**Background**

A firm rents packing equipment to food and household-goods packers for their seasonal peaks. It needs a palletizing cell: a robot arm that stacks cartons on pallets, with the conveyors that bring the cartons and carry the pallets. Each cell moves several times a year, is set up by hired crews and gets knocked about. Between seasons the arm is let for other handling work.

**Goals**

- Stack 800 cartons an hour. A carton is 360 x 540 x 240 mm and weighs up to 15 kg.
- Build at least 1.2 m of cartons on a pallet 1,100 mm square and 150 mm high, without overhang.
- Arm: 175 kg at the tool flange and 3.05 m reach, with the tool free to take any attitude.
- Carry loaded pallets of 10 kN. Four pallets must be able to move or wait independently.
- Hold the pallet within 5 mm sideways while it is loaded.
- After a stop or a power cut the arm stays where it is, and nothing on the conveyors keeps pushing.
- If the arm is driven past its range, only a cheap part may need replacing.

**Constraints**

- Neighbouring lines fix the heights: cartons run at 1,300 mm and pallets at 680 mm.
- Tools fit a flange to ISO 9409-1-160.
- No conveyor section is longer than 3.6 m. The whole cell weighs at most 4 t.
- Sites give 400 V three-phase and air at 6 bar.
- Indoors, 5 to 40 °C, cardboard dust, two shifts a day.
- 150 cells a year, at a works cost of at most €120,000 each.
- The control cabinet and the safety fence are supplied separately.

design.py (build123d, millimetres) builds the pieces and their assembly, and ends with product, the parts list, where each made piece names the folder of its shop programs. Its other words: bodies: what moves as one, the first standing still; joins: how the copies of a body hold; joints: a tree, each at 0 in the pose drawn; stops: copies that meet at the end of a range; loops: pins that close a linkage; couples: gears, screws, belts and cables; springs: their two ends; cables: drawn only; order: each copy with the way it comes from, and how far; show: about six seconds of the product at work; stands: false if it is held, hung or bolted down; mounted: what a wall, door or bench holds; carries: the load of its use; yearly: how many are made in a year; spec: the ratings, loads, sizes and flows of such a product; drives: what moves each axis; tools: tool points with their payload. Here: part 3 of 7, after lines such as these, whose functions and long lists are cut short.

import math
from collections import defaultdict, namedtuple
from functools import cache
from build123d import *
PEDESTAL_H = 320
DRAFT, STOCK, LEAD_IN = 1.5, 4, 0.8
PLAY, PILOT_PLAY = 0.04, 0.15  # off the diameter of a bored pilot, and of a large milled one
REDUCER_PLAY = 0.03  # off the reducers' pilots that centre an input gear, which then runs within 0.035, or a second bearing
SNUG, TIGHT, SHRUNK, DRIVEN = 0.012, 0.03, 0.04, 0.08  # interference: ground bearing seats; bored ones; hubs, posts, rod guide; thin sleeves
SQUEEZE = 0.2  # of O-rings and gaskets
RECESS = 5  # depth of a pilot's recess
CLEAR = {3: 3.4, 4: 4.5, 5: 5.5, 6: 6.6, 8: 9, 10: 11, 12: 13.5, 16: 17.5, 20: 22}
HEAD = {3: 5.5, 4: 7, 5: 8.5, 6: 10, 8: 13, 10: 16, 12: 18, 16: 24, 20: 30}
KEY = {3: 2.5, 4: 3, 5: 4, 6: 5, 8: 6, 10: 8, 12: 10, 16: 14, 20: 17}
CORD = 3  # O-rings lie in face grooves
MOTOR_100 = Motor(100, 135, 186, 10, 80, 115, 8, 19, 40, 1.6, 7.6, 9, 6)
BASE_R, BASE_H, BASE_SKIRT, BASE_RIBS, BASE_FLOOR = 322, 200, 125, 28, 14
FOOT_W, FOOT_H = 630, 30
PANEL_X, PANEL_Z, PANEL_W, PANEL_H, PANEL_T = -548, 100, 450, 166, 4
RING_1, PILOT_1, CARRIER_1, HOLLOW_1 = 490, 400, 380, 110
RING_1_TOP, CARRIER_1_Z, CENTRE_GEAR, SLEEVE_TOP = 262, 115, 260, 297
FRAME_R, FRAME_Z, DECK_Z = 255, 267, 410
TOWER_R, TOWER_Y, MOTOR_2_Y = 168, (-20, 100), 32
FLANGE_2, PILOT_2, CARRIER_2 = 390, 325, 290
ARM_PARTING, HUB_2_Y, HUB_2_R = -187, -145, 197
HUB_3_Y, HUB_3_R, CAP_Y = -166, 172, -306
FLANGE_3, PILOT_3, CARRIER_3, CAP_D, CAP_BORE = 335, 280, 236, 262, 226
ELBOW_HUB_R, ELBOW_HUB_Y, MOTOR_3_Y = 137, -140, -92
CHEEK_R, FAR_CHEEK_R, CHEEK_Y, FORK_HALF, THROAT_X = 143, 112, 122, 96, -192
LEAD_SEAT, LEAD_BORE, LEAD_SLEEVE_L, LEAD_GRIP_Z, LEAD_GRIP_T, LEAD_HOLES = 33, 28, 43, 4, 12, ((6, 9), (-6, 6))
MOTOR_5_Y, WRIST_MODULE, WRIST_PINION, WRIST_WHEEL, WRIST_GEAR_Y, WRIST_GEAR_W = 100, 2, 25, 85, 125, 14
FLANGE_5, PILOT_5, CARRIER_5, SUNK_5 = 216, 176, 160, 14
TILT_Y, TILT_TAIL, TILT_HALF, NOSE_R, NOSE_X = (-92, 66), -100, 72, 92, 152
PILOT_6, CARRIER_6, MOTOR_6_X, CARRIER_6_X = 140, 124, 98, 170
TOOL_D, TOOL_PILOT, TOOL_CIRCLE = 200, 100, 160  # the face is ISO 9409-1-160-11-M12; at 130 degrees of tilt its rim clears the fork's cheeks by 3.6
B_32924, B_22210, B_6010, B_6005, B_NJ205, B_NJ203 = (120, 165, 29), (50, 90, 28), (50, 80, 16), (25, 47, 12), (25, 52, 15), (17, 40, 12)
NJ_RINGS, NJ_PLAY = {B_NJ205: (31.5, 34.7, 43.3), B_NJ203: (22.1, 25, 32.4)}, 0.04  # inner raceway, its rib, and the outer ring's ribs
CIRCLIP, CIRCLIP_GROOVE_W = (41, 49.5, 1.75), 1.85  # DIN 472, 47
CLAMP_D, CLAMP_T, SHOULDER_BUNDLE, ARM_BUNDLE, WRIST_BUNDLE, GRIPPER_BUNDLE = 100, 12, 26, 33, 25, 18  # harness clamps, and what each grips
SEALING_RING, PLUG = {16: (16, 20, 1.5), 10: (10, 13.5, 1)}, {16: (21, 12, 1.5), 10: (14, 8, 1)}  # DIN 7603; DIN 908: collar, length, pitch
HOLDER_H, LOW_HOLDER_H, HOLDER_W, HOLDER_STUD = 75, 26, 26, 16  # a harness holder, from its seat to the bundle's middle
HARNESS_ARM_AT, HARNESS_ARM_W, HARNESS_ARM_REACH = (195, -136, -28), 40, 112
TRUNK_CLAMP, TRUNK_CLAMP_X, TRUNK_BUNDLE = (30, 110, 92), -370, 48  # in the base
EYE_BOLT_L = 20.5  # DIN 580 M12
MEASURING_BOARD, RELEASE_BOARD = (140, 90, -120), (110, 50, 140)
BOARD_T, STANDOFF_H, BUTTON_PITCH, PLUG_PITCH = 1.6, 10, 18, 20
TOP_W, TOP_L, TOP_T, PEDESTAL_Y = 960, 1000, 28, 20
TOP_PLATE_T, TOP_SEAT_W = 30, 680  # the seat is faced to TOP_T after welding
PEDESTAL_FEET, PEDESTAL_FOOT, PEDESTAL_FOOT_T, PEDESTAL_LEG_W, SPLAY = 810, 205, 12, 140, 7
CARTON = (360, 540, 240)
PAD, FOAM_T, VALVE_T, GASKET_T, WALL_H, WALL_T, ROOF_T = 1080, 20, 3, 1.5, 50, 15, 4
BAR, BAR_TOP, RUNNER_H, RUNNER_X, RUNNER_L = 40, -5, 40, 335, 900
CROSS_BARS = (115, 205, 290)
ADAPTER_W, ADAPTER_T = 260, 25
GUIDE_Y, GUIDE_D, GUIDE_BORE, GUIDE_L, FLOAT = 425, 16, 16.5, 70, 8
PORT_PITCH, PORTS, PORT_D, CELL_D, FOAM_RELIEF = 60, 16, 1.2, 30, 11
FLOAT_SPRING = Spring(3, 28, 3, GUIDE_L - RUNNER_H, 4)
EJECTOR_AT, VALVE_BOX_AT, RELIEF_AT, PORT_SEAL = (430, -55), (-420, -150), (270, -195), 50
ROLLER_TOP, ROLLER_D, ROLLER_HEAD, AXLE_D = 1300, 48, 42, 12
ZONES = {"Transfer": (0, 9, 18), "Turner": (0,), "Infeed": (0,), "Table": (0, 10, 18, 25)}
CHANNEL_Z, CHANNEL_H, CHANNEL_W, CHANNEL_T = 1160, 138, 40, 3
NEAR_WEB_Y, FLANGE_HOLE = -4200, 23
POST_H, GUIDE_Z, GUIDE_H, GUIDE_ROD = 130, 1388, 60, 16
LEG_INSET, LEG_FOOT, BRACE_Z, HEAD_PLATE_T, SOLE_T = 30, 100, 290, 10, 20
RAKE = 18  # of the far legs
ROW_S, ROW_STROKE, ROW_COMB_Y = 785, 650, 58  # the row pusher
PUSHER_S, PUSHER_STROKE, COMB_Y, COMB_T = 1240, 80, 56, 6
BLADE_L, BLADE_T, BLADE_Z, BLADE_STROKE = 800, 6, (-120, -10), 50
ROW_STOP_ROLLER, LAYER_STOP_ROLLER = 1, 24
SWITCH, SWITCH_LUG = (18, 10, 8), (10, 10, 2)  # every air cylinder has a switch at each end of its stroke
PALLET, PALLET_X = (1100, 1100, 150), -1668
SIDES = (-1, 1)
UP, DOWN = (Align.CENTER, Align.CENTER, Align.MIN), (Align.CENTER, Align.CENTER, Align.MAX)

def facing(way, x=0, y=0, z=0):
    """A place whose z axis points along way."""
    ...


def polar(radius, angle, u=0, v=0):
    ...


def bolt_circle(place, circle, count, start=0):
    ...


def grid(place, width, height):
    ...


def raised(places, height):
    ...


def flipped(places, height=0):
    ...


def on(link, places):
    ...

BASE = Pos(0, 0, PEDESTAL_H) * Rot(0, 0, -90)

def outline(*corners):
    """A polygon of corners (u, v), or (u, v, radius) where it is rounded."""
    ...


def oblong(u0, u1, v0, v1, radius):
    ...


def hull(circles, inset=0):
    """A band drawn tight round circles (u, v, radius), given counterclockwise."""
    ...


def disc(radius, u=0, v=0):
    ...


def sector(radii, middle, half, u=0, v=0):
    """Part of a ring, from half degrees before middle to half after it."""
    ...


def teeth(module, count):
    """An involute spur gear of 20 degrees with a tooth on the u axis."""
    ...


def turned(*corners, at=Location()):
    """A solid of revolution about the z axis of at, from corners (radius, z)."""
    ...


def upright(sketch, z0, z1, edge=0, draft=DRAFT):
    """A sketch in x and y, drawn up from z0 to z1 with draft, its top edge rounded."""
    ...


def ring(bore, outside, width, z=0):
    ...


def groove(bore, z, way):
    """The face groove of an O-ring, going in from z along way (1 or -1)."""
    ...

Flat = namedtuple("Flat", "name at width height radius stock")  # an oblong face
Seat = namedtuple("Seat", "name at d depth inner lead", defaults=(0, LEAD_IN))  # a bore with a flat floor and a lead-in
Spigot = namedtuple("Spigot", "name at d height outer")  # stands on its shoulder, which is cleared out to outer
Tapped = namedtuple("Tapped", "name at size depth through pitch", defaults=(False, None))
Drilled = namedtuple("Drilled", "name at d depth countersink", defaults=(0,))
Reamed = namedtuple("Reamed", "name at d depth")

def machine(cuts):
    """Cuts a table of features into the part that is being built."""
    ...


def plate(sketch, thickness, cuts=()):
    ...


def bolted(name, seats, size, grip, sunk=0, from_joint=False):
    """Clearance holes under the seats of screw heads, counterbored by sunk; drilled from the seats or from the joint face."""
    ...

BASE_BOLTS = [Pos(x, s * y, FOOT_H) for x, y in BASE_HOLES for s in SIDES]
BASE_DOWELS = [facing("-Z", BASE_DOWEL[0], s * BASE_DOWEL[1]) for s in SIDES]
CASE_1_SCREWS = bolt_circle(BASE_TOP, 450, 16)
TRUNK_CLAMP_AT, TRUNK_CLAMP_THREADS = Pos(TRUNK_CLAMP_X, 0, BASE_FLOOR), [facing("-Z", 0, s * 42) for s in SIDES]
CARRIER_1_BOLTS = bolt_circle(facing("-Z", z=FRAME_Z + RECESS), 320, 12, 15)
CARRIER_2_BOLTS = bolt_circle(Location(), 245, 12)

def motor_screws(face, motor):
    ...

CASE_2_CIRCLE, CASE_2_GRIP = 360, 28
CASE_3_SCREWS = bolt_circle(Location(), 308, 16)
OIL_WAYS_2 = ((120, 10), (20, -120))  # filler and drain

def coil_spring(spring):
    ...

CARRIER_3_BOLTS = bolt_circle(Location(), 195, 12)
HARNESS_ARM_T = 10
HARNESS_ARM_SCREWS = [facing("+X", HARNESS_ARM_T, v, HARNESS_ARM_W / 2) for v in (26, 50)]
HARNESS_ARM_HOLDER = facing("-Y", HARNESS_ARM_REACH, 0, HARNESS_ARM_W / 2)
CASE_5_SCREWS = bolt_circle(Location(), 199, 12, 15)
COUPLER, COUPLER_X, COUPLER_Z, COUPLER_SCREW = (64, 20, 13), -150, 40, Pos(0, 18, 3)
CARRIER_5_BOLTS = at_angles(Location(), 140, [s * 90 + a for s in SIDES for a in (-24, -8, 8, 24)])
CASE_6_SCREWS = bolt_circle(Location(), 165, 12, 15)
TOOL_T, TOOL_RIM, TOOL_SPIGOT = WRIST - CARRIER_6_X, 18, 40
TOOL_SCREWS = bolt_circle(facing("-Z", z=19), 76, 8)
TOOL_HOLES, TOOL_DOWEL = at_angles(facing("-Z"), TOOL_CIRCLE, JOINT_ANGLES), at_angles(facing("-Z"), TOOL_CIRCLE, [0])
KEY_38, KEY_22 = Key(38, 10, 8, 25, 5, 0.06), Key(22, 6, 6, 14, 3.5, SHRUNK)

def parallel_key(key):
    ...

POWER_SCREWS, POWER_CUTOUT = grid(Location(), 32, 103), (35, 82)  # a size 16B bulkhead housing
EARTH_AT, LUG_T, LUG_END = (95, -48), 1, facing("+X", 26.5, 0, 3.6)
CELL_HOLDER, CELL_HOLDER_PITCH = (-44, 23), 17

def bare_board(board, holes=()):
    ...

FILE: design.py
def make_measuring_board():
    return bare_board(MEASURING_BOARD, [Pos(*CELL_HOLDER) * Pos(s * CELL_HOLDER_PITCH / 2, 0) for s in SIDES])


def make_release_board():
    return bare_board(RELEASE_BOARD)


# ---------------------------------------------------------------- bought: motors
# The mounting face is z = 0 and the shaft points up.
def motor_inside(m):
    """Radius of the air gap, and the z at which winding, brake and resolver end."""
    return m.side * 0.3, -m.length * 0.6, -m.length * 0.77, -m.length * 0.9


def motor_sockets(m):
    """The keyed sockets for power with brake, and for the resolver."""
    return [facing("+X", m.side / 2, s * 12, -round(0.53 * m.length)) for s in SIDES]


def motor_seal(m):
    return round(m.pilot) + 3


@cache
def motor_stator(m):
    gap, *_ = motor_inside(m)
    notch = polar(m.circle / 2, 45)[0] - HEAD[m.screw] / 2 - 1
    with BuildPart() as p:
        with BuildSketch():
            Rectangle(m.side, m.side)
            Circle(m.corner / 2, mode=Mode.INTERSECT)
        extrude(amount=-m.length)
        chamfer(p.edges().group_by(Axis.Z)[0], 4)
        with BuildSketch(Plane.XY.offset(-0.8 * m.length)):  # the seam of the rear cap
            Rectangle(m.side, m.side)
            Rectangle(m.side - 2, m.side - 2, mode=Mode.SUBTRACT)
        extrude(amount=1.5, mode=Mode.SUBTRACT)
        with PolarLocations(0, 4):
            add(upright(oblong(notch, m.side, notch, m.side, HEAD[m.screw] / 2), -m.length, -m.flange, draft=0), mode=Mode.SUBTRACT)
        Cylinder((m.pilot - PLAY) / 2, RECESS - 1, align=UP)
        add([ring(0, 2 * gap + 1, 20 - m.length, -14), ring(0, m.shaft + 0.1, 20, -15), groove(motor_seal(m), 0, -1)], mode=Mode.SUBTRACT)
        machine([Seat("sockets", motor_sockets(m), 18, 8, 0, 0)])
        with Locations(*motor_screws(Location(), m)):
            Hole(CLEAR[m.screw] / 2)
    return p.part


def motor_rotor(m, pinion=None):
    """pinion: module, teeth and width of a pinion cut on the shaft's end; without it the shaft has a key."""
    gap, winding, _, resolver = motor_inside(m)
    with BuildPart() as p:
        add([ring(0, m.shaft, m.reach - resolver, resolver), ring(0, 2 * gap, winding + 20, -20)])
        if pinion:
            extrude(Plane.XY.offset(m.reach) * teeth(*pinion[:2]), pinion[2], dir=(0, 0, 1))
        else:
            with Locations((m.shaft / 2, 0, m.reach)):
                Box(5, m.shaft / 4, m.reach / 2, align=DOWN)
            add(ring(0, 8, -16, m.reach), mode=Mode.SUBTRACT)
    return p.part


def motor_brake(m):
    gap, winding, brake, _ = motor_inside(m)
    return ring(m.shaft + 0.5, 2 * gap + 1, winding - brake - 5, brake)


def motor_resolver(m):
    gap, _, brake, resolver = motor_inside(m)
    return turned((m.shaft / 2 + 0.25, resolver), (m.shaft / 2 + 12, resolver), (m.shaft / 2 + 12, brake - 8),
        (gap + 0.5, brake - 8), (gap + 0.5, brake - 5), (m.shaft / 2 + 0.25, brake - 5))


# ---------------------------------------------------------------- bought: cycloidal reducers
def input_gear(m, length, start=12):
    """The reducer's input gear, keyed on the motor's shaft and drawn on by a screw."""
    r = m.shaft / 2
    with BuildPart() as p:
        add(turned((r, start), (r + 7, start), (r + 7, m.reach + 8), (r + 1.5, m.reach + 14), (r + 1.5, length),
            (7, length), (7, m.reach + 8), (4.5, m.reach + 8), (4.5, m.reach), (r, m.reach)))
        with Locations((r, 0, m.reach)):
            Box(5.4, m.shaft / 4, m.reach, align=DOWN, mode=Mode.SUBTRACT)
    return p.part


def reducer_part(profile, cuts=(), grooves=()):
    with BuildPart() as p:
        add(turned(*profile))
        machine(cuts)
        for g in grooves:
            add(groove(*g), mode=Mode.SUBTRACT)
    return p.part


def bore_for(carrier):
    return carrier / 2 + 0.1


def pilot(d):
    return (d - PILOT_PLAY) / 2


def close_pilot(d):
    return (d - REDUCER_PLAY) / 2


CASE_1_SEATS = raised(CASE_1_SCREWS, 48)
CARRIER_1_SEATS = raised(CARRIER_1_BOLTS, FRAME_Z + RECESS - CARRIER_1_Z)


def make_reducer_1_case():
    inside, low = bore_for(CARRIER_1), CARRIER_1_Z + 5
    profile = ((inside, low), (PILOT_1 / 2 - 2, low), (PILOT_1 / 2 - 2, 168), (pilot(PILOT_1), 172), (pilot(PILOT_1), BASE_H),
        (RING_1 / 2, BASE_H), (RING_1 / 2, RING_1_TOP, 3), (inside, RING_1_TOP))
    return reducer_part(profile, bolted("screw", CASE_1_SEATS, 12, 48, 15), [(PILOT_1 + 6, BASE_H, 1)])

def make_reducer_1_carrier():
    top = FRAME_Z + RECESS
    profile = ((HOLLOW_1 / 2, CARRIER_1_Z), (pilot(CARRIER_1), CARRIER_1_Z), (pilot(CARRIER_1), top), (CENTRE_GEAR / 2, top),
        (CENTRE_GEAR / 2, top + 22), (68, top + 22), (68, SLEEVE_TOP), (HOLLOW_1 / 2, SLEEVE_TOP))
    return reducer_part(profile, bolted("bolt", CARRIER_1_SEATS, 16, top - CARRIER_1_Z), [(CARRIER_1 - 20, top, -1), (HOLLOW_1 + 10, SLEEVE_TOP, -1)])


# Reducers 2 and 3 start at the carrier's mounting face and reach toward the lower arm.
LENGTH_2, FACE_2 = 135, TOWER_Y[0] + RECESS - HUB_2_Y
LENGTH_3, FACE_3 = 120, ELBOW_HUB_Y + RECESS - HUB_3_Y
CARRIER_2_SEATS, CARRIER_3_SEATS = raised(CARRIER_2_BOLTS, 116), raised(CARRIER_3_BOLTS, 106)
CASE_2_THREADS = bolt_circle(Pos(0, 0, FACE_2), CASE_2_CIRCLE, 16, 3)
CASE_3_GRIP = 11


def make_reducer_2_case():
    inside, r = bore_for(CARRIER_2), pilot(PILOT_2)
    profile = ((inside, 9), (r, 9), (r, FACE_2 - 30), (FLANGE_2 / 2, FACE_2 - 30, 3),
        (FLANGE_2 / 2, FACE_2), (r, FACE_2), (r, FACE_2 + 10), (inside, FACE_2 + 10))
    return reducer_part(profile, [Drilled("threads", CASE_2_THREADS, 12, 31)], [(PILOT_2 + 6, FACE_2, -1)])


def make_reducer_2_carrier():
    profile = ((26, 0), (close_pilot(CARRIER_2), 0), (close_pilot(CARRIER_2), LENGTH_2), (20, LENGTH_2), (20, 100), (26, 100))
    return reducer_part(profile, bolted("bolt", CARRIER_2_SEATS, 16, 116, 20), [(CARRIER_2 - 16, 0, 1)])


def make_reducer_2_lid():
    r, low, high = bore_for(CARRIER_2), LENGTH_2 + 0.5, FACE_2 + 13
    return reducer_part(((0, low), (r, low), (r, high), (0, high)), [Drilled("oil ways", [Pos(*at, high) for at in OIL_WAYS_2], 16, high - low + 1)])


def make_reducer_3_case():
    inside, r = bore_for(CARRIER_3), pilot(PILOT_3)
    profile = ((inside, 8), (FLANGE_3 / 2, 8), (FLANGE_3 / 2, FACE_3), (r, FACE_3), (r, FACE_3 + 12),
        (131, FACE_3 + 12), (131, LENGTH_3 - 4), (inside, LENGTH_3 - 4))
    return reducer_part(profile, bolted("screw", flipped(CASE_3_SCREWS, FACE_3 - CASE_3_GRIP), 12, CASE_3_GRIP, 13), [(PILOT_3 + 3, FACE_3, -1)])


def make_reducer_3_carrier():
    profile = ((22.5, 0), (close_pilot(CARRIER_3), 0), (close_pilot(CARRIER_3), LENGTH_3), (16.5, LENGTH_3), (16.5, 90), (22.5, 90))
    return reducer_part(profile, bolted("bolt", CARRIER_3_SEATS, 16, 106, 15), [(CARRIER_3 - 16, 0, 1)])


# Reducer 5 hangs from the near cheek's face, z = 0.
LENGTH_5 = CHEEK_Y - TILT_Y[1] + RECESS
CASE_5_SEATS, CARRIER_5_SEATS = raised(CASE_5_SCREWS, -6), raised(CARRIER_5_BOLTS, -11)
# The wrist wheel is pushed onto the keyed input shaft by hand; the shaft ends short of its face, so that an end washer clamps it
WRIST_WHEEL_FACE = WRIST_GEAR_Y + WRIST_GEAR_W - CHEEK_Y
INPUT_5_END, INPUT_5_PLAY, INPUT_5_THREAD_L = WRIST_WHEEL_FACE - 0.5, 0.02, 16
END_WASHER_D, END_WASHER_T = 32, 4


def make_reducer_5_case():
    inside, r = bore_for(CARRIER_5), close_pilot(PILOT_5)
    profile = ((inside, 0), (FLANGE_5 / 2, 0), (FLANGE_5 / 2, -SUNK_5), (r, -SUNK_5), (r, 9 - LENGTH_5), (inside, 9 - LENGTH_5))
    return reducer_part(profile, bolted("screw", CASE_5_SEATS, 8, SUNK_5 - 6, 7), [(PILOT_5 + 3, -SUNK_5, 1)])


def make_reducer_5_carrier():
    r = close_pilot(CARRIER_5)
    profile = ((14.05, 0), (r, 0), (r, -LENGTH_5), (0, -LENGTH_5), (0, -50), (20.05, -50), (20.05, -38), (14.05, -38))
    return reducer_part(profile, bolted("bolt", CARRIER_5_SEATS, 10, LENGTH_5 - 11, 12))


def make_reducer_5_input():
    shoulder, r = WRIST_GEAR_Y - CHEEK_Y, (KEY_22.shaft - INPUT_5_PLAY) / 2
    with BuildPart() as p:
        add(turned((0, -49.95), (20, -49.95), (20, -38.05), (14, -38.05), (14, shoulder), (r, shoulder),
            (r, INPUT_5_END - LEAD_IN), (r - LEAD_IN, INPUT_5_END), (0, INPUT_5_END)))
        machine([Tapped("end screw", [Pos(0, 0, INPUT_5_END)], 6, INPUT_5_THREAD_L)])
        add(facing("+X", KEY_22.shaft / 2 - KEY_22.sunk, 0, INPUT_5_END - KEY_22.length / 2) * parallel_key(KEY_22._replace(length=12)))
    return p.part


# Reducer 6 starts at its motor flange.
FACE_6, LENGTH_6 = NOSE_X - MOTOR_6_X, CARRIER_6_X - MOTOR_6_X
CASE_6_SEATS = raised(CASE_6_SCREWS, FACE_6 + 6)
MOTOR_6_THREADS = motor_screws(facing("-Z"), MOTOR_100)
CARRIER_6_THREADS = [Pos(s.position.X, s.position.Y, LENGTH_6) for s in TOOL_SCREWS]


def make_reducer_6_case():
    inside, r = bore_for(CARRIER_6), pilot(PILOT_6)
    profile = ((MOTOR_100.pilot / 2, 0), (r - 1, 0), (r - 1, FACE_6 - 16), (r, FACE_6 - 14), (r, FACE_6), (NOSE_R, FACE_6),
        (NOSE_R, FACE_6 + 14), (inside, FACE_6 + 14), (inside, 19), (MOTOR_100.pilot / 2, 19))
    return reducer_part(profile, [*bolted("screw", CASE_6_SEATS, 8, 6, 9), Drilled("threads", MOTOR_6_THREADS, 8, 16)], [(PILOT_6 + 4, FACE_6, 1)])


def make_reducer_6_carrier():
    r = TOOL_SPIGOT / 2
    profile = ((18, 19.2), (pilot(CARRIER_6), 19.2), (pilot(CARRIER_6), LENGTH_6), (r, LENGTH_6),
        (r, LENGTH_6 - RECESS), (0, LENGTH_6 - RECESS), (0, 63), (18, 63))
    return reducer_part(profile, [Drilled("threads", CARRIER_6_THREADS, 10, 18)])


# ---------------------------------------------------------------- bought: standard parts
@cache
def cap_screw(size, length):
    with BuildPart() as p:
        add(turned((0, -length), (size / 2, -length), (size / 2, 0), (HEAD[size] / 2, 0), (HEAD[size] / 2, size), (0, size)))
        with BuildSketch(Plane.XY.offset(size)):
            RegularPolygon(KEY[size] / 2, 6, major_radius=False)
        extrude(amount=-0.55 * size, mode=Mode.SUBTRACT)
    return p.part


def countersunk_screw(size, length):
    with BuildPart() as p:
        add(turned((0, -length), (size / 2, -length), (size / 2, -0.62 * size), (1.12 * size, 0), (0, 0)))
        with BuildSketch():
            RegularPolygon(0.3 * size, 6, major_radius=False)
        extrude(amount=-0.4 * size, mode=Mode.SUBTRACT)
    return p.part


def dowel(d, length):
    return turned((0, 0), (0.4 * d, 0), (d / 2, d / 10), (d / 2, length - d / 10), (0.4 * d, length), (0, length))


def race(size):
    return size[0] + 0.32 * (size[1] - size[0])


def inner_ring(size):
    return ring(size[0], race(size), size[2])


def outer_ring(size):
    return ring(race(size) + 0.6, size[1], size[2])


def rolling_row(size, play=0):
    """The balls or rollers, which keep the two rings together."""
    return ring(size[0], size[1] - 8 + 2 * play, size[2] / 2 + 2 * play, size[2] / 4 - play)


def nj_inner(size):
    """The loose inner ring of a cylindrical roller bearing: its one rib lies against the shaft's shoulder, and its other end leads into the rollers."""
    (bore, _, width), (raceway, rib, _) = size, NJ_RINGS[size]
    return turned((bore / 2, 0), (rib / 2, 0), (rib / 2, width / 4), (raceway / 2, width / 4),
        (raceway / 2, width - 2 * LEAD_IN), (raceway / 2 - LEAD_IN, width), (bore / 2, width))


def nj_outer(size):
    """The outer ring, which keeps the rollers between its two ribs."""
    (_, outside, width), (raceway, _, ribs) = size, NJ_RINGS[size]
    return ring(ribs, outside, width) + ring(raceway + NJ_PLAY, outside, width / 2 - 2 * NJ_PLAY, width / 4 + NJ_PLAY)


def taper_cone():
    """The inner ring with its rollers; its back is on top."""
    bore, outside, width = B_32924
    return turned((bore / 2, 1), (outside / 2 - 10, 1), (outside / 2 - 4, width - 4), (bore / 2 + 11, width), (bore / 2, width))


def taper_cup():
    _, outside, width = B_32924
    return turned((outside / 2 - 10.2, 0), (outside / 2, 0), (outside / 2, width - 4), (outside / 2 - 3.95, width - 4))


def lip_seal(size):
    shaft, bore, width = size[0] / 2 - 0.4, size[1] / 2 + 0.15, size[2]
    return turned((shaft + 1, 0), (bore, 0), (bore, -width), (bore - 2, -width), (bore - 2, -2.5),
        (shaft + 4, -2.5), (shaft + 4, 2 - width), (shaft, 2 - width))


def o_ring(bore):
    with BuildPart() as p:
        Torus((bore + CORD) / 2, CORD / 2)
    return p.part


def screw_plug(size):
    collar, length, _ = PLUG[size]
    with BuildPart() as p:
        add(turned((0, -length), (size / 2, -length), (size / 2, 0), (collar / 2, 0), (collar / 2, 3), (0, 3)))
        with BuildSketch(Plane.XY.offset(3)):
            RegularPolygon(size / 4, 6, major_radius=False)
        extrude(amount=-6, mode=Mode.SUBTRACT)
    return p.part


def make_eye_bolt():
    with BuildPart() as p:
        add(turned((0, -EYE_BOLT_L), (6, -EYE_BOLT_L), (6, 0), (15, 0), (15, 5), (8, 11), (0, 11)))
        with Locations((0, 0, 27)):
            Torus(21, 5.5, rotation=(90, 0, 0))
    return p.part


def wrapped_bush(size):
    return ring(size[0], size[1] + SHRUNK, size[2])


def make_end_washer():
    return plate(disc(END_WASHER_D / 2), END_WASHER_T, [Drilled("screw", [Pos(0, 0, END_WASHER_T)], CLEAR[6], END_WASHER_T + 1, 2.24 * 6)])


def make_circlip():
    bore, outside, thickness = CIRCLIP
    return plate(sector((bore / 2, outside / 2), 0, 160), thickness)


def harness_clamp(bore, seat=CLAMP_D):
    return ring(bore, seat + 1, CLAMP_T)


def make_trunk_clamp():
    length, _, height = TRUNK_CLAMP
    with BuildPart() as p:
        Box(*TRUNK_CLAMP, align=UP)
        add(facing("+X", -length / 2, 0, height / 2) * ring(0, TRUNK_BUNDLE, length), mode=Mode.SUBTRACT)
        machine([Seat("threads", TRUNK_CLAMP_THREADS, 8, 14, 0, 0)])
    return p.part


def make_lead_grip():
    with BuildPart() as p:
        Cylinder(LEAD_BORE / 2 + 0.3, LEAD_GRIP_T, align=UP)
        for v, d in LEAD_HOLES:
            with Locations((0, v)):
                Hole(d / 2)
    return p.part


def harness_holder(bore, height=HOLDER_H):
    """A rubber-lined clamp on a stud; the bundle runs along y."""
    with BuildPart() as p:
        add(turned((0, -HOLDER_STUD), (5, -HOLDER_STUD), (5, 0), (10, 0), (10, height - bore / 2 - 2), (0, height - bore / 2 - 2)))
        add(facing("+Y", z=height) * ring(bore, bore + 14, HOLDER_W, -HOLDER_W / 2))
    return p.part


def nut(size, flats, height, collar=0):
    """collar: the height of a lock nut with its nylon ring."""
    with BuildPart() as p:
        with BuildSketch():
            RegularPolygon(flats / 2, 6, major_radius=False)
        extrude(amount=height)
        if collar:
            Cylinder(0.45 * flats, collar, align=UP)
        Hole(size / 2)
    return p.part


def make_earth_lug():
    with BuildPart() as p:
        extrude(hull([(0, 0, 6), (18, 0, 2.5)]), LUG_T)
        add(LUG_END * ring(0, 6.7, -13.5))
        Hole(3.2)
    return p.part


def make_standoff():
    with BuildPart() as p:
        with BuildSketch():
            RegularPolygon(2.75, 6, major_radius=False)
        extrude(amount=STANDOFF_H)
        Cylinder(1.5, PANEL_T, align=DOWN)
        add(ring(0, 3, -7, STANDOFF_H), mode=Mode.SUBTRACT)
    return p.part


def make_power_connector():
    with BuildPart() as p:
        add(upright(oblong(-21.5, 21.5, -56.5, 56.5, 4), 0, 4, draft=0))
        add(upright(oblong(-21, 21, -46, 46, 4), 4, 29))
        Box(POWER_CUTOUT[0] - 1, POWER_CUTOUT[1] - 3, 22, align=DOWN)
        add(upright(oblong(-17, 17, -40, 40, 2), 12, 30, draft=0), mode=Mode.SUBTRACT)
        with Locations(*POWER_SCREWS):
            Hole(CLEAR[4] / 2)
    return p.part


def make_signal_connector():
    return turned((0, -16), (8, -16), (8, -8), (10, -8), (10, 0), (13.5, 0), (13.5, 5), (11.5, 5), (11.5, 24), (9.5, 24), (9.5, 10), (0, 10))


def make_air_inlet():
    return turned((5, -24), (8, -24), (8, -8), (10, -8), (10, 0), (14, 0), (14, 20), (10.5, 20), (10.5, 6), (5, 6))


def make_release_button():
    """Its cap lies sunk in a guard ring."""
    foot = -PANEL_T - STANDOFF_H
    return turned((0, foot), (5, foot), (5, -10), (6, -10), (6, 0), (8.5, 0), (8.5, 6), (7, 6), (7, 2), (5.5, 2), (5.5, 3.5), (0, 3.5))


def make_lamp_lens():
    return turned((0, -12), (1.5, -12), (1.5, -6), (2.5, -6), (2.5, 0), (4, 0), (4, 3, 2), (0, 3))


def make_lead_coupler():
    with BuildPart() as p:
        Box(*COUPLER, align=UP)
        with Locations(COUPLER_SCREW):
            Box(16, 16, COUPLER_SCREW.position.Z, align=DOWN)
            Hole(CLEAR[6] / 2)
    return p.part


def make_grommet():
    return turned((9, -8), (12, -8), (13.5, -5), (12.5, -5), (12.5, 0), (16, 0), (15, 3), (9, 3))


# ---------------------------------------------------------------- sawn and folded members
# A member runs up z from 0; width lies along x. ends: each end is mitred so many degrees across x and across y.
Member = namedtuple("Member", "kind width height wall length cuts ends", defaults=((), ()))
# A folded strip runs along x. path: the corners (y, z) of its outer face, turning the same way at each.
Folded = namedtuple("Folded", "path thickness length holes", defaults=((),))


def member_section(m):
    with BuildSketch() as sketch:
        if m.kind == "round":
            Circle(m.width / 2)
        elif m.kind == "hex":
            RegularPolygon(m.width / 2, 6, major_radius=False)
        elif m.kind == "rect":
            Rectangle(m.width, m.height)
        elif m.kind == "box":
            RectangleRounded(m.width, m.height, m.wall)
            Rectangle(m.width - 2 * m.wall, m.height - 2 * m.wall, mode=Mode.SUBTRACT)
        else:
            corner = (Align.CENTER if m.kind == "channel" else Align.MIN, Align.MIN)
            Rectangle(m.width, m.height, align=corner)
            with Locations((0, m.wall) if m.kind == "channel" else (m.wall, m.wall)):
                Rectangle(m.width - m.wall * (2 if m.kind == "channel" else 0), m.height, align=corner, mode=Mode.SUBTRACT)
    return sketch.sketch


def mitre_plane(end, z=0):
    u, v = (math.tan(math.radians(angle)) for angle in end)
    return Plane((0, 0, z), x_dir=(1, -u * v / 2, u), z_dir=(-u, -v, 1))


def member(m):
    spare = m.width if m.ends else 0
    with BuildPart() as p:
        extrude(Plane.XY.offset(-spare) * member_section(m), m.length + 2 * spare)
        if m.ends:
            split(bisect_by=mitre_plane(m.ends[0]))
            split(bisect_by=mitre_plane(m.ends[1], m.length), keep=Keep.BOTTOM)
        machine(m.cuts)
    return p.part


def hole_outline(size):
    """A round hole, or a slot (width, length) across the strip."""
    with BuildSketch() as sketch:
        if isinstance(size, tuple):
            SlotOverall(size[1], size[0], rotation=90)
        else:
            Circle(size / 2)
    return sketch.sketch


def folded(f):
    """Bends have an inner radius of one thickness. holes: place on the outer face, and size."""
    points = [Vector(q) for q in f.path]
    ways = [(b - a).normalized() for a, b in zip(points, points[1:])]
    inward = [Vector(-w.Y, w.X) * math.copysign(1, ways[0].cross(ways[1]).Z) for w in ways]
    inner = [q + (a + b) * (f.thickness / (1 + a.dot(b))) for q, a, b in zip(points, inward[:1] + inward, inward + inward[-1:])]
    bent = lambda line, radius: [(q.X, q.Y, radius)[:3 if 0 < k < len(line) - 1 else 2] for k, q in enumerate(line)]
    with BuildPart() as p:
        extrude(Plane.YZ * outline(*bent(points, 2 * f.thickness), *bent(inner, f.thickness)[::-1]), f.length, dir=(1, 0, 0))
        if f.holes:
            add([place * Pos(0, 0, -f.thickness) * plate(hole_outline(size), f.thickness) for place, size in f.holes], mode=Mode.SUBTRACT)
    return p.part


HARNESS_ARM = Member("angle", 130, 65, HARNESS_ARM_T, HARNESS_ARM_W,
    [*bolted("screw", HARNESS_ARM_SCREWS, 10, HARNESS_ARM_T, from_joint=True), Tapped("harness holder", [HARNESS_ARM_HOLDER], 10, HARNESS_ARM_T, True)])


def make_harness_arm():
    return member(HARNESS_ARM)


# ---------------------------------------------------------------- pedestal
PEDESTAL = Pos(0, PEDESTAL_Y)
TOP_AT = PEDESTAL * Pos(0, 0, PEDESTAL_H - TOP_T)
ON_TOP = TOP_AT.inverse() * BASE
PEDESTAL_TOP_CUTS = [
    Flat("base seat", [Pos(0, 0, TOP_T)], TOP_SEAT_W, TOP_L + 110, 50, TOP_PLATE_T - TOP_T),
    Tapped("base bolts", on(ON_TOP, raised(BASE_BOLTS, -FOOT_H)), 20, TOP_T, True),
    Reamed("base dowels", on(ON_TOP, flipped(BASE_DOWELS)), 20, TOP_T + 1)]
PEDESTAL_RISE, SPLAYED = PEDESTAL_H - TOP_T - PEDESTAL_FOOT_T, (SPLAY, SPLAY)
PEDESTAL_LEG = Member("box", PEDESTAL_LEG_W, PEDESTAL_LEG_W, 8, PEDESTAL_RISE / mitre_plane(SPLAYED).z_dir.Z, ends=(SPLAYED, SPLAYED))
PEDESTAL_RAIL = Member("box", 100, 50, 5, 597)
QUARTERS = [PEDESTAL * Rot(0, 0, 90 * k) for k in range(4)]


def pedestal_top_outline():
    return oblong(-TOP_W / 2, TOP_W / 2, -TOP_L / 2, TOP_L / 2, 8)


def make_pedestal_top():
    return plate(pedestal_top_outline(), TOP_PLATE_T, PEDESTAL_TOP_CUTS)


def pedestal_foot_outline():
    with BuildSketch() as sketch:
        RectangleRounded(PEDESTAL_FOOT, PEDESTAL_FOOT, 4)
        with GridLocations(168, 168, 2, 2):  # for floor anchors
            Circle(CLEAR[12] / 2, mode=Mode.SUBTRACT)
        Circle(10, mode=Mode.SUBTRACT)  # vents the leg
    return sketch.sketch


def make_pedestal_foot():
    return plate(pedestal_foot_outline(), PEDESTAL_FOOT_T)


def make_pedestal_leg():
    return member(PEDESTAL_LEG)


def make_pedestal_rail():
    return member(PEDESTAL_RAIL)


# ---------------------------------------------------------------- gripper
RUNNER_TOP = BAR_TOP - BAR
RAIL_TOP = RUNNER_TOP - GUIDE_L
ROOF_TOP = RAIL_TOP - BAR
WALL_FOOT = ROOF_TOP - ROOF_T - WALL_H
VALVE_Z = WALL_FOOT - (1 - SQUEEZE) * GASKET_T - VALVE_T
FOAM_Z = VALVE_Z - FOAM_T
WALL_AT, WALL_SCREWS = (PAD - WALL_T) / 2, (-420, -140, 140, 420)
PAD_SCREWS = [Rot(0, 0, 90 * k) * Pos(s, WALL_AT) for k in range(4) for s in WALL_SCREWS]
RIBS, TIE_PLATE_AT = (60, 240, 420), (380, -70)
GUIDES = grid(Pos(0, 0, RAIL_TOP), 2 * RUNNER_X, 2 * GUIDE_Y)
EJECTOR_SCREWS, VALVE_BOX_SCREWS = [Pos(0, s * 150) for s in SIDES], [Pos(0, s * 70) for s in SIDES]
CROSS_BAR = Member("box", BAR, BAR, 3, 2 * RUNNER_X - BAR)
SIDE_BAR = Member("box", BAR, BAR, 3, 2 * CROSS_BARS[-1] + BAR)
RUNNER = Member("box", BAR, RUNNER_H, 5, RUNNER_L,
    [Reamed("guide bushes", [facing("-Y", 0, -RUNNER_H / 2, RUNNER_L / 2 + s * GUIDE_Y) for s in SIDES], 20, RUNNER_H + 1)])
CHAMBER_RAIL = Member("rect", BAR, BAR, 0, 740, [Tapped("guide screws", [facing("+Y", 0, BAR / 2, 370 + s * RUNNER_X) for s in SIDES], 12, 24)])
CHAMBER_WALL = Member("rect", WALL_T, WALL_H, 0, PAD - WALL_T,
    [Tapped("valve plate screws", [facing("-Y", 0, -WALL_H / 2, PAD / 2 + s) for s in WALL_SCREWS], 6, 15)])
RIB_L = PAD - 2 * WALL_T  # from wall to wall
CHAMBER_RIB = Member("rect", 6, WALL_H, 0, RIB_L, [Drilled("air ways", [facing("+X", 3, 0, RIB_L / 2 + 150 * k) for k in range(-3, 4)], 20, 7)])
FRAME_BLOCK = Member("rect", 45, 30, 0, 70, [Tapped("holder", [facing("+Y", 0, 15, 35)], 10, HOLDER_STUD + 3)])
HOLDER_BLOCK = Pos(-45, sum(CROSS_BARS[1:]) / 2, BAR_TOP - FRAME_BLOCK.length) * Rot(0, 0, 90)  # between two cross bars
HOSE_HOLDER = HOLDER_BLOCK * FRAME_BLOCK.cuts[0].at[0]
FRAME_BLOCKS = (facing("-Y", -60, -125, BAR_TOP + 15), Pos((ADAPTER_W + FRAME_BLOCK.width) / 2, 35, -45), HOLDER_BLOCK)
ROOF_BOSS = Member("round", 16, 16, 0, 18, [Tapped("unit screw", [facing("-Z")], 5, 9)])  # blind, so that no screw opens the chamber
PORT_SPOTS = [Pos(*(PORT_PITCH * (k - (PORTS - 1) / 2) for k in (i, j))) for i in range(PORTS) for j in range(PORTS)]
VALVE_PLATE_CUTS = [Drilled("restrictors", raised(PORT_SPOTS, VALVE_T), PORT_D, VALVE_T + 1)]
ADAPTER_CUTS = [
    Spigot("pilot", [Location()], TOOL_PILOT - PILOT_PLAY, RECESS, 330),  # ISO 9409-1-160-11-M12
    *bolted("tool screw", flipped(TOOL_HOLES), 12, ADAPTER_T),
    Reamed("tool dowel", flipped(TOOL_DOWEL), 12, 13)]
GUIDE_BUSH_L = GUIDE_L - FLOAT
GUIDE_BUSH_PROFILE = ((GUIDE_BORE / 2, 0), (9.5, 0), (10 + SHRUNK / 2, 1.5), (10 + SHRUNK / 2, GUIDE_BUSH_L), (GUIDE_BORE / 2, GUIDE_BUSH_L))


def make_flange_adapter():
    with BuildPart() as p:
        with Locations((0, 0, -ADAPTER_T)):
            Box(ADAPTER_W, 2 * CROSS_BARS[0] - BAR, ADAPTER_T + RECESS, align=UP)
        machine(ADAPTER_CUTS)
    return p.part


def make_cross_bar():
    return member(CROSS_BAR)


def make_side_bar():
    return member(SIDE_BAR)


def make_runner():
    return member(RUNNER)


def tube_plug(tube):
    inside = tube.width - 2 * tube.wall + DRIVEN
    with BuildPart() as p:
        with BuildSketch():
            RectangleRounded(tube.width, tube.height, tube.wall)
        extrude(amount=3)
        Box(inside, inside, 12, align=DOWN)
    return p.part


def make_chamber_rail():
    return member(CHAMBER_RAIL)


def make_chamber_wall():
    return member(CHAMBER_WALL)


def make_chamber_rib():
    return member(CHAMBER_RIB)


def make_frame_block():
    return member(FRAME_BLOCK)


def make_roof_boss():
    return member(ROOF_BOSS)


def make_guide_bush():
    with BuildPart() as p:
        add(turned(*GUIDE_BUSH_PROFILE))
    return p.part


def make_float_spring():
    return coil_spring(FLOAT_SPRING)


def tie_plate_outline():
    with BuildSketch() as sketch:
        Rectangle(CROSS_BAR.length, 140)
        with GridLocations(260, 0, 2, 1):
            RectangleRounded(90, 55, 8, mode=Mode.SUBTRACT)
    return sketch.sketch


def make_tie_plate():
    return plate(tie_plate_outline(), ROOF_T)


ROOF_HOLES = on(Pos(*EJECTOR_AT), EJECTOR_SCREWS) + on(Pos(*VALVE_BOX_AT), VALVE_BOX_SCREWS)


def chamber_roof_outline():
    with BuildSketch() as sketch:
        Rectangle(PAD, PAD)
        with Locations(EJECTOR_AT):
            Circle(20, mode=Mode.SUBTRACT)
        with Locations(VALVE_BOX_AT):
            Circle(4, mode=Mode.SUBTRACT)
        with Locations(RELIEF_AT):
            Circle(10.25, mode=Mode.SUBTRACT)
        with Locations(*ROOF_HOLES):
            Circle(CLEAR[5] / 2, mode=Mode.SUBTRACT)
    return sketch.sketch


def make_chamber_roof():
    return plate(chamber_roof_outline(), ROOF_T)


def pad_outline(screw_hole, cell=0, window=0):
    with BuildSketch() as sketch:
        Rectangle(PAD, PAD)
        with Locations(*PAD_SCREWS):
            Circle(screw_hole / 2, mode=Mode.SUBTRACT)
        if cell:
            with Locations(*PORT_SPOTS):
                Circle(cell / 2, mode=Mode.SUBTRACT)
        if window:
            Rectangle(window, window, mode=Mode.SUBTRACT)
    return sketch.sketch


def make_chamber_gasket():
    return plate(pad_outline(CLEAR[6], window=PAD - 2 * WALL_T), GASKET_T)


def make_valve_plate():
    return plate(pad_outline(CLEAR[6]), VALVE_T, VALVE_PLATE_CUTS)


def make_foam_pad():
    return plate(pad_outline(FOAM_RELIEF, CELL_D), FOAM_T / 2)  # two plies


def make_guide_screw():
    with BuildPart() as p:
        add(turned((0, -18), (6, -18), (6, 0), (GUIDE_D / 2 - 0.03, 0), (GUIDE_D / 2 - 0.03, GUIDE_L), (12, GUIDE_L), (12, GUIDE_L + 11), (0, GUIDE_L + 11)))
        with BuildSketch(Plane.XY.offset(GUIDE_L + 11)):
            RegularPolygon(4, 6, major_radius=False)
        extrude(amount=-6, mode=Mode.SUBTRACT)
    return p.part


def make_ejector():
    with BuildPart() as p:
        Box(80, 320, 6, align=UP)
        Box(80, 276, 45, align=UP)
        with Locations((-8, 0, 45)):
            with GridLocations(0, 33, 1, 8):
                Box(60, 26, 45, align=UP)
        with Locations(*[facing("+X", 22, 33 * (k - 3.5), 70) for k in range(8)]):
            Cylinder(9, 22, align=UP)
        add([ring(0, 40, 35), groove(PORT_SEAL, 0, 1)], mode=Mode.SUBTRACT)
        with Locations(*EJECTOR_SCREWS):
            Hole(CLEAR[5] / 2)
    return p.part


def make_valve_box():
    with BuildPart() as p:
        Box(70, 160, 6, align=UP)
        add(upright(oblong(-35, 35, -58, 58, 8), 6, 120, 4, 0))
        add([ring(0, 8, 20), groove(PORT_SEAL, 0, 1)], mode=Mode.SUBTRACT)
        with Locations(*VALVE_BOX_SCREWS):
            Hole(CLEAR[5] / 2)
    return p.part


def make_relief_valve():
    return turned((0, -10), (10, -10), (10, 0), (15, 0), (15, 14), (11, 14), (11, 48), (17, 48), (17, 70, 3), (0, 70))


def make_carton():
    with BuildPart() as p:
        Box(*CARTON, align=UP)
        chamfer(p.edges(), 4)
    return p.part


def make_carton_layer():
    with BuildPart() as p:
        with GridLocations(*CARTON[:2], 3, 2):
            add(make_carton())
    return p.part


def make_pallet():
    with BuildPart() as p:
        Box(*PALLET, align=UP)
        fillet(p.edges().filter_by(Axis.Z), 15)
        for turn in (0, 90):
            with Locations(*[Rot(0, 0, turn) * Pos(s * 225, 0, 25) for s in SIDES]):
                Box(280, 2 * PALLET[1], 90, align=UP, mode=Mode.SUBTRACT)
    return p.part


# ---------------------------------------------------------------- roller conveyors
# A track runs along x from the lower edge of its near web. Pairs give places along it for the near and the far channel.
Track = namedtuple("Track", "name at length width first pitch rollers ties feet posts cells")
TRANSFER = Track("Transfer", Pos(-690, NEAR_WEB_Y, CHANNEL_Z), 1980, 870, 120, 70, 27, (137, 1555),
    ((40, 1272), (40, 1272)), ((140, 815, 1470, 1855), ()), ((290, 1020, 1390), ()))
TURNER = Track("Turner", Pos(1290, NEAR_WEB_Y, CHANNEL_Z), 1200, 1090, 40, 70, 17, (215, 1055),
    ((), (90, 1100)), ((428, 1130), (390, 1100)), ((), (-240, -150, -40, 30)))
INFEED = Track("Infeed", Pos(2490, NEAR_WEB_Y, CHANNEL_Z), 1960, 800, 35, 70, 28, (305, 1680),
    ((96, 1864), (96, 1864)), ((626, 1330), (626, 1330)), ((400, 1210), ()))
TABLE = Track("Table", Pos(720, -3285, CHANNEL_Z) * Rot(0, 0, 90), 2490, 1240, 40, 75, 33, (152, 2402),
    ((600, 2200), (600, 2200)), ((350, 985, 1615, 2275), (45, 295, 622)), ((), (1050, 1280)))
TRACKS = (TRANSFER, TURNER, INFEED, TABLE)
ROLLER_Z, TIE_Z, FOOT_BOLTS = ROLLER_TOP - ROLLER_D / 2 - CHANNEL_Z, 45, 44
CYLINDER_AT = facing("+Y", PUSHER_S, -CHANNEL_T, 45)  # the pusher's cylinder
CYLINDER_RODS, CYLINDER_SCREWS, COMB_SCREWS = [Pos(u, 0) for u in (-75, 0, 75)], grid(Location(), 80, 36), [Pos(s * 40, 0) for s in SIDES]
FIELD_PLUG, FIELD_PLUG_H = (30, -FLANGE_HOLE), 45
HOOD_SCREWS = [PUSHER_S + s * 160 for s in SIDES]
HOSE_WAY = facing("-Y", PUSHER_S - 165, -CHANNEL_T, 45)
RODLESS_ENDS = [facing(way, s * 18, y, 32) for way, y in (("-Y", 0), ("+Y", TRANSFER.width)) for s in SIDES]
AIR_VALVES, AIR_VALVE, AIR_VALVE_SCREWS = [facing("-Y", s, TRANSFER.width, 45)
    for s in (950, 1130)], (123, 60, 22), [Pos(s * 11, -13) for s in SIDES]
# The air's way from the inlet to the five valves, inside the transfer's far channel
SERVICE_UNIT_AT, SERVICE_UNIT, SERVICE_UNIT_DROP = facing("-Y", 380, TRANSFER.width, 40), (160, 60, 60), 100
MANIFOLD_AT, MANIFOLD = facing("-Y", 640, TRANSFER.width, 40), (140, 30, AIR_VALVE[2])
AIR_SUPPLY_SCREWS = [Pos(s * 58, 9) for s in SIDES]
SERVICE_UNIT_PORTS = [facing(way, s * SERVICE_UNIT[0] / 2, -SERVICE_UNIT_DROP, SERVICE_UNIT[2] / 2) for s, way in zip(SIDES, ("-X", "+X"))]
MANIFOLD_INLET = facing("-X", -MANIFOLD[0] / 2, -3, MANIFOLD[2] / 2)
MANIFOLD_OUTLETS = {joint: facing("-Y", 22 * (k - 2), -MANIFOLD[1] / 2, MANIFOLD[2] / 2)
    for k, joint in enumerate(("pallet stop", "row stop", "layer stop", "pusher", "row pusher"))}
AIR_UNITS = [*[("Air valve", at, AIR_VALVE_SCREWS) for at in AIR_VALVES],
    ("Air service unit", SERVICE_UNIT_AT, AIR_SUPPLY_SCREWS), ("Air manifold", MANIFOLD_AT, AIR_SUPPLY_SCREWS)]
AIR_HOLES = [at * screw for _, at, screws in AIR_UNITS for screw in screws]
SPARE_HOLES = {"Transfer": ((77, 52), (1495, 55), (1507, 20)), "Turner": (), "Infeed": ((43, 20), (43, 72), (245, 52)),
    "Table": ((1745, 32), (1788, 35), (1820, 40), (2280, 25), (2343, 55), (2385, 62), (2438, 20), (2457, 35))}  # in the near webs
INFEED_SLOTS = (36, 169, 359, 507)
SENSOR_BAR = Member("angle", CHANNEL_W, CHANNEL_W, CHANNEL_T, 270,
    [Drilled("photocells", [facing("-Y", FLANGE_HOLE, 0, -s) for s in TURNER.cells[1] if s < 0], CLEAR[8], CHANNEL_T + 1)])


def side_of(track, far, s=None):
    """A channel's own place: at its start, or at s along the track. Its flanges point to -y."""
    along = (track.length if far else 0) if s is None else s
    return track.at * Pos(along, track.width * far) * Rot(0, 0, 180 * far)


def roller_spots(track):
    return [track.first + k * track.pitch for k in range(track.rollers)]


def zones(track):
    starts = ZONES[track.name]
    return [range(a, b) for a, b in zip(starts, (*starts[1:], track.rollers))]


def motor_rollers(track):
    return [zone[len(zone) // 2] for zone in zones(track)]


# A blade stop is drawn from its blade's face, with x downstream, y along its bearer and z = 0 where the goods run.
Gate = namedtuple("Gate", "name at width middle")


def behind_roller(track, k):
    """The middle of the gap between roller k and the next, on the near web."""
    return track.at * Pos(roller_spots(track)[k] + track.pitch / 2, 0, ROLLER_TOP - CHANNEL_Z)


# The row stands 40 clear of the table's comb and of its entry rail; two rows close up against the layer stop.
ROW_STOP = Gate("Row stop", behind_roller(TRANSFER, ROW_STOP_ROLLER) * Pos(BLADE_T / 2, TRANSFER.width) * Rot(0, 0, 180), TRANSFER.width, 415)
LAYER_STOP = Gate("Layer stop", behind_roller(TABLE, LAYER_STOP_ROLLER) * Pos(-BLADE_T / 2, 0), TABLE.width, 640)

GATES = {"Transfer": ROW_STOP, "Table": LAYER_STOP}
LIFTER, LIFTER_AT, LIFTER_YOKE = (48, 112, 100), Pos(28, 0, -122), (44, 110, 16)  # the guided cylinder, from the middle of its top
LIFTER_RODS = [Pos(0, y) for y in (-39, 0, 39)]
LIFTER_SCREWS = grid(facing("-X", -LIFTER[0] / 2, 0, -26), 40, 24)
LIFTER_SWITCHES = [facing("-X", -LIFTER[0] / 2, 33, -35 - z) for z in (0, BLADE_STROKE)]
BLADE_SCREWS = [facing("-X", -LIFTER_YOKE[0] / 2, y, 12) for y in (-45, -15, 15, 45)]
BEARER_X, BEARER_Z, BEARER_T, BEARER_H = LIFTER_AT.position.X + LIFTER[0] / 2, -130, 12, 80
BEARER_AT = facing("+Y", BEARER_X + BEARER_T / 2, 0, BEARER_Z)
SLIDE_PAD = Member("rect", 25, 8, 0, 190, [Drilled("screws", [facing("-Y", 0, -4, s) for s in (12, 178)], CLEAR[5], 9, 11.2)])
SLIDE_PAD_AT = BEARER_AT * Pos(0, -(BEARER_H + SLIDE_PAD.height) / 2, 37)  # on the layer stop's bearer; the comb's rib rides on it
SLIDE_PAD_SCREWS = on(SLIDE_PAD_AT, SLIDE_PAD.cuts[0].at)


def lifter_of(gate):
    return Pos(0, gate.middle) * LIFTER_AT


def valve_of(gate):
    return facing("-X", BEARER_X, gate.middle + 180, BEARER_Z)


def bearer_ends(gate, far):
    return [facing("+Y" if far else "-Y", BEARER_AT.position.X, gate.width * far, BEARER_Z + z) for z in (8, 30)]


def stop_bearer(gate):
    cuts = [Tapped("cylinder screws", on(lifter_of(gate), raised(LIFTER_SCREWS, -LIFTER[0])), 6, BEARER_T, True),
        Tapped("valve screws", on(valve_of(gate), AIR_VALVE_SCREWS), 4, BEARER_T, True),
        Tapped("ends", bearer_ends(gate, 0) + bearer_ends(gate, 1), 6, 16)]
    if gate is LAYER_STOP:
        cuts.append(Tapped("slide pad screws", raised(SLIDE_PAD_SCREWS, -SLIDE_PAD.height), 5, 10))
    return Member("rect", BEARER_T, BEARER_H, 0, gate.width, [cut._replace(at=on(BEARER_AT.inverse(), cut.at)) for cut in cuts])


def make_row_stop_bearer():
    return member(stop_bearer(ROW_STOP))


def make_layer_stop_bearer():
    return member(stop_bearer(LAYER_STOP))


def make_slide_pad():
    return member(SLIDE_PAD)


def stop_blade_outline():
    half, (low, high) = BLADE_L / 2, BLADE_Z
    with BuildSketch() as sketch:
        add(outline((-70, low), (70, low), (half, high - BLADE_STROKE, 6), (half, high, 6), (-half, high, 6), (-half, high - BLADE_STROKE, 6)))
        with Locations(*[(screw.position.Y, screw.position.Z) for screw in on(LIFTER_AT, BLADE_SCREWS)]):
            Circle(CLEAR[6] / 2, mode=Mode.SUBTRACT)
    return sketch.sketch


def make_stop_blade():
    return plate(stop_blade_outline(), BLADE_T)


SWITCH_THREAD, SWITCH_LEAD = 6, facing("+X", SWITCH_LUG[0] / 2 + SWITCH[0], 0, SWITCH[2] / 2)


def make_cylinder_switch():
    with BuildPart() as p:
        Box(*SWITCH_LUG, align=UP)
        with Locations(((SWITCH_LUG[0] + SWITCH[0]) / 2, 0)):
            Box(*SWITCH, align=UP)
        Hole(CLEAR[3] / 2)
    return p.part


def switch_threads(places):
    return Seat("switch threads", places, 3, SWITCH_THREAD, 0, 0)


def make_lifter_body():
    with BuildPart() as p:
        Box(*LIFTER, align=DOWN)
        machine([Seat("rods", LIFTER_RODS, 20.1, LIFTER[2] - 5, 0, 0), *bolted("screw", LIFTER_SCREWS, 6, LIFTER[0]), switch_threads(LIFTER_SWITCHES)])
    return p.part


def make_lifter_yoke():
    middle = BLADE_SCREWS[0].position.Z
    with BuildPart() as p:
        with Locations((0, 0, middle)):
            Box(*LIFTER_YOKE)
            with Locations(*LIFTER_RODS):
                Cylinder(10, middle + LIFTER[2] - 5, align=DOWN)
        machine([Seat("threads", BLADE_SCREWS, 6, 12, 0, 0)])
    return p.part


def channel(track, far):
    along = lambda s: track.length - s if far else s
    holes = [(facing("+Y", along(s), 0, ROLLER_Z), AXLE_D + 0.3) for s in roller_spots(track)]
    holes += [(facing("+Y", along(s), 0, TIE_Z), CLEAR[8]) for s in track.ties]
    holes += [(facing("-Z", along(s) + k * FOOT_BOLTS / 2, -FLANGE_HOLE), CLEAR[8]) for s in track.feet[far] for k in SIDES]
    holes += [(facing("+Z", along(s), -FLANGE_HOLE, CHANNEL_H), CLEAR[8]) for s in track.posts[far] + track.cells[far] if s > 0]
    if track.name in GATES:
        gate = GATES[track.name]
        holes += [(facing("+Y", along(q.position.X), 0, q.position.Z), CLEAR[6]) for q in on(track.at.inverse() * gate.at, bearer_ends(gate, 0))]
    if not far:
        holes += [(facing("+Y", s, 0, z), CLEAR[8]) for s, z in SPARE_HOLES[track.name]]
        holes += [(facing("-Z", s, -FLANGE_HOLE), (10, 18)) for s in INFEED_SLOTS if track is INFEED]
    if track is TRANSFER:
        drilled = [(Pos(ROW_S, 0) * q, 6) for q in RODLESS_ENDS[:2]] + [(q, 4) for q in AIR_HOLES * far]
        holes += [(facing("+Y", along(q.position.X), 0, q.position.Z), CLEAR[size]) for q, size in drilled]
    if far:
        holes += [(facing("-Z", *FIELD_PLUG), CLEAR[8])]
    elif track is TABLE:
        holes += [(CYLINDER_AT * Pos(0, 0, CHANNEL_T) * q, d) for places, d in ((CYLINDER_RODS, 24), (CYLINDER_SCREWS, CLEAR[8])) for q in places]
        holes += [(facing("+Z", s, -FLANGE_HOLE, CHANNEL_H), CLEAR[8]) for s in HOOD_SCREWS] + [(*flipped([HOSE_WAY], -CHANNEL_T), 25)]
    return Folded(((-CHANNEL_W, 0), (0, 0), (0, CHANNEL_H), (-CHANNEL_W, CHANNEL_H)), CHANNEL_T, track.length, holes)


def make_transfer_near_channel():
    return folded(channel(TRANSFER, 0))


def make_transfer_far_channel():
    return folded(channel(TRANSFER, 1))


def make_turner_near_channel():
    return folded(channel(TURNER, 0))


def make_turner_far_channel():
    return folded(channel(TURNER, 1))


def make_infeed_near_channel():
    return folded(channel(INFEED, 0))


def make_infeed_far_channel():
    return folded(channel(INFEED, 1))


def make_table_near_channel():
    return folded(channel(TABLE, 0))


def make_table_far_channel():
    return folded(channel(TABLE, 1))


def make_sensor_bar():
    return member(SENSOR_BAR)


def tie(track):
    return Member("round", 25, 25, 0, track.width, [Tapped("ends", [facing("-Z"), facing("+Z", z=track.width)], 8, 20)])


def make_transfer_tie():
    return member(tie(TRANSFER))


def make_turner_tie():
    return member(tie(TURNER))


def make_infeed_tie():
    return member(tie(INFEED))


def make_table_tie():
    return member(tie(TABLE))


BELT_GROOVES, BELT_W, AXLE_PIN = (18, 31), 10, 12
ROLLER_STATOR = (AXLE_D / 2, 60), (20, 60), (20, 320), (AXLE_D / 2, 320)


def roller_axle(width, stator=()):
    """Its pins are sprung, so that a roller lifts out of the bed."""
    end = (0, -AXLE_PIN), (AXLE_D / 2, -AXLE_PIN), (AXLE_D / 2, 0), (9, 0), (9, 3.9), (AXLE_D / 2, 3.9)
    return turned(*end, *stator, *[(r, width - z) for r, z in end[::-1]])


def roller_tube(width):
    r, head, bore = ROLLER_D / 2, ROLLER_HEAD / 2, AXLE_D / 2 + 0.05
    end = (r - 1.5, 50), (bore, 50), (bore, 4), (r - 6, 4), (r, 8)
    grooves = [corner for z in BELT_GROOVES for corner in ((r, z), (head, z), (head, z + BELT_W), (r, z + BELT_W))]
    return turned(*end, *grooves, *[(radius, width - z) for radius, z in end[::-1]])


def roller_belt(pitch):
    with BuildPart() as p:
        with BuildSketch(Plane.XY.offset(0.3)):
            with Locations((pitch / 2, 0)):
                SlotCenterToCenter(pitch, ROLLER_HEAD + 4)
                SlotCenterToCenter(pitch, ROLLER_HEAD, mode=Mode.SUBTRACT)
        extrude(amount=BELT_W - 0.6)
    return p.part


SPLICE_T, SPLICE_BOLTS = 4, [Pos(-FLANGE_HOLE, z) for z in (40, 96)]


def splice_plate_outline():
    low, high = CHANNEL_T, CHANNEL_H - CHANNEL_T
    with BuildSketch() as sketch:
        add(outline((-CHANNEL_W, low), (-CHANNEL_T, low, 4), (-CHANNEL_T, high, 4), (-CHANNEL_W, high)))
        with Locations(*SPLICE_BOLTS):
            Circle(CLEAR[8] / 2, mode=Mode.SUBTRACT)
    return sketch.sketch


def make_splice_plate():
    return plate(splice_plate_outline(), SPLICE_T)


# Legs
CONVEYOR_LEG = Member("box", 80, 60, 3, CHANNEL_Z - HEAD_PLATE_T - LEG_FOOT)
RAKED_LEG = CONVEYOR_LEG._replace(length=CONVEYOR_LEG.length / math.cos(math.radians(RAKE)), ends=((0, RAKE), (0, RAKE)))
HEAD_PLATE_CUTS = [Tapped("channel screws", [Pos(s * FOOT_BOLTS / 2, -FLANGE_HOLE, HEAD_PLATE_T) for s in SIDES], 8, HEAD_PLATE_T, True)]


def raked(z):
    """How far a far leg stands out at the height z."""
    return (CHANNEL_Z - HEAD_PLATE_T - z) * math.tan(math.radians(RAKE))


def brace(track):
    between = track.width - 2 * LEG_INSET + raked(BRACE_Z) - CONVEYOR_LEG.height / 2 * (1 + RAKED_LEG.length / CONVEYOR_LEG.length)
    vents = [Drilled("vent", [facing("-Y", 0, -25, 25)], 10, 4)] if track is TRANSFER else ()
    return Member("box", 40, 50, 3, between, vents, ((0, 0), (0, RAKE)))


def head_plate_outline():
    return oblong(-42, 42, -CHANNEL_W, LEG_INSET + 34, 4)


def make_head_plate():
    return plate(head_plate_outline(), HEAD_PLATE_T, HEAD_PLATE_CUTS)


def make_conveyor_leg():
    return member(CONVEYOR_LEG)


def make_raked_leg():
    return member(RAKED_LEG)


def make_transfer_brace():
    return member(brace(TRANSFER))


def make_infeed_brace():
    return member(brace(INFEED))


SOLE_CUTS = [Tapped("foot", [Pos(0, 0, SOLE_T)], 16, SOLE_T, True)]


def sole_outline(leg):
    return oblong(-leg.width / 2, leg.width / 2, -leg.height / 2, leg.height / 2, leg.wall)


def make_leg_sole():
    return plate(sole_outline(CONVEYOR_LEG), SOLE_T, SOLE_CUTS)


def make_levelling_foot():
    with BuildPart() as p:
        add(turned((0, 0), (36, 0), (36, 10), (14, 24), (8, 24), (8, LEG_FOOT + 30), (0, LEG_FOOT + 30)))
        extrude(hull([(0, 0, 38), (62, 0, 18)]), 5)
        with Locations((62, 0)):
            Hole(CLEAR[12] / 2)
    return p.part


# The table's frame; its legs, and the sills that reach under the pallet conveyor
BEARER_S, BEARER_OUT, GIRDER_S, TRESTLES, TRESTLE_LEGS, OUTRIGGER_S = 90, 32, 185, (235, 1035), (370, 1170), 1875
TABLE_BEARER = Member("box", 60, 80, 4, 2225)
SILL_S, SILL_FEET = TRESTLES[0] - 40, (TRESTLES[0], 1800)
SILL = TABLE_BEARER._replace(length=SILL_FEET[1] + 40 - SILL_S,
    cuts=[Drilled("feet", [facing("-Y", 0, -TABLE_BEARER.height / 2, s - SILL_S) for s in SILL_FEET], 20, 6)])
TABLE_GIRDER = Member("box", 50, 50, 4, 2265)
TRESTLE_BEAM = Member("box", 80, 60, 3, TABLE.width + 2 * FLANGE_HOLE + 50)
TRESTLE_TOP = -HEAD_PLATE_T - TABLE_BEARER.height - TABLE_GIRDER.height
TRESTLE_LEG = CONVEYOR_LEG._replace(length=CHANNEL_Z + TRESTLE_TOP - TRESTLE_BEAM.height - SILL.height - LEG_FOOT)
OUTRIGGER = Member("box", 40, 40, 3, 1690)


def make_table_bearer():
    return member(TABLE_BEARER)


def make_table_girder():
    return member(TABLE_GIRDER)


def make_trestle_beam():
    return member(TRESTLE_BEAM)


def make_trestle_leg():
    return member(TRESTLE_LEG)


def make_sill():
    return member(SILL)


def make_outrigger():
    return member(OUTRIGGER)


# Guide rails
ROD_Z = GUIDE_Z - CHANNEL_Z - CHANNEL_H
GUIDE_POST = Member("rect", 40, 25, 0, POST_H, [
    Drilled("rod", [facing("+Y", 0, 12.5, ROD_Z)], GUIDE_ROD + 0.25, 26),
    Tapped("foot screw", [facing("-Z")], 8, 20),
    Drilled("clamp screw's shank", [facing("+Z", z=POST_H)], CLEAR[8], 10),
    Tapped("clamp screw", [facing("+Z", z=POST_H)], 8, POST_H - ROD_Z)])
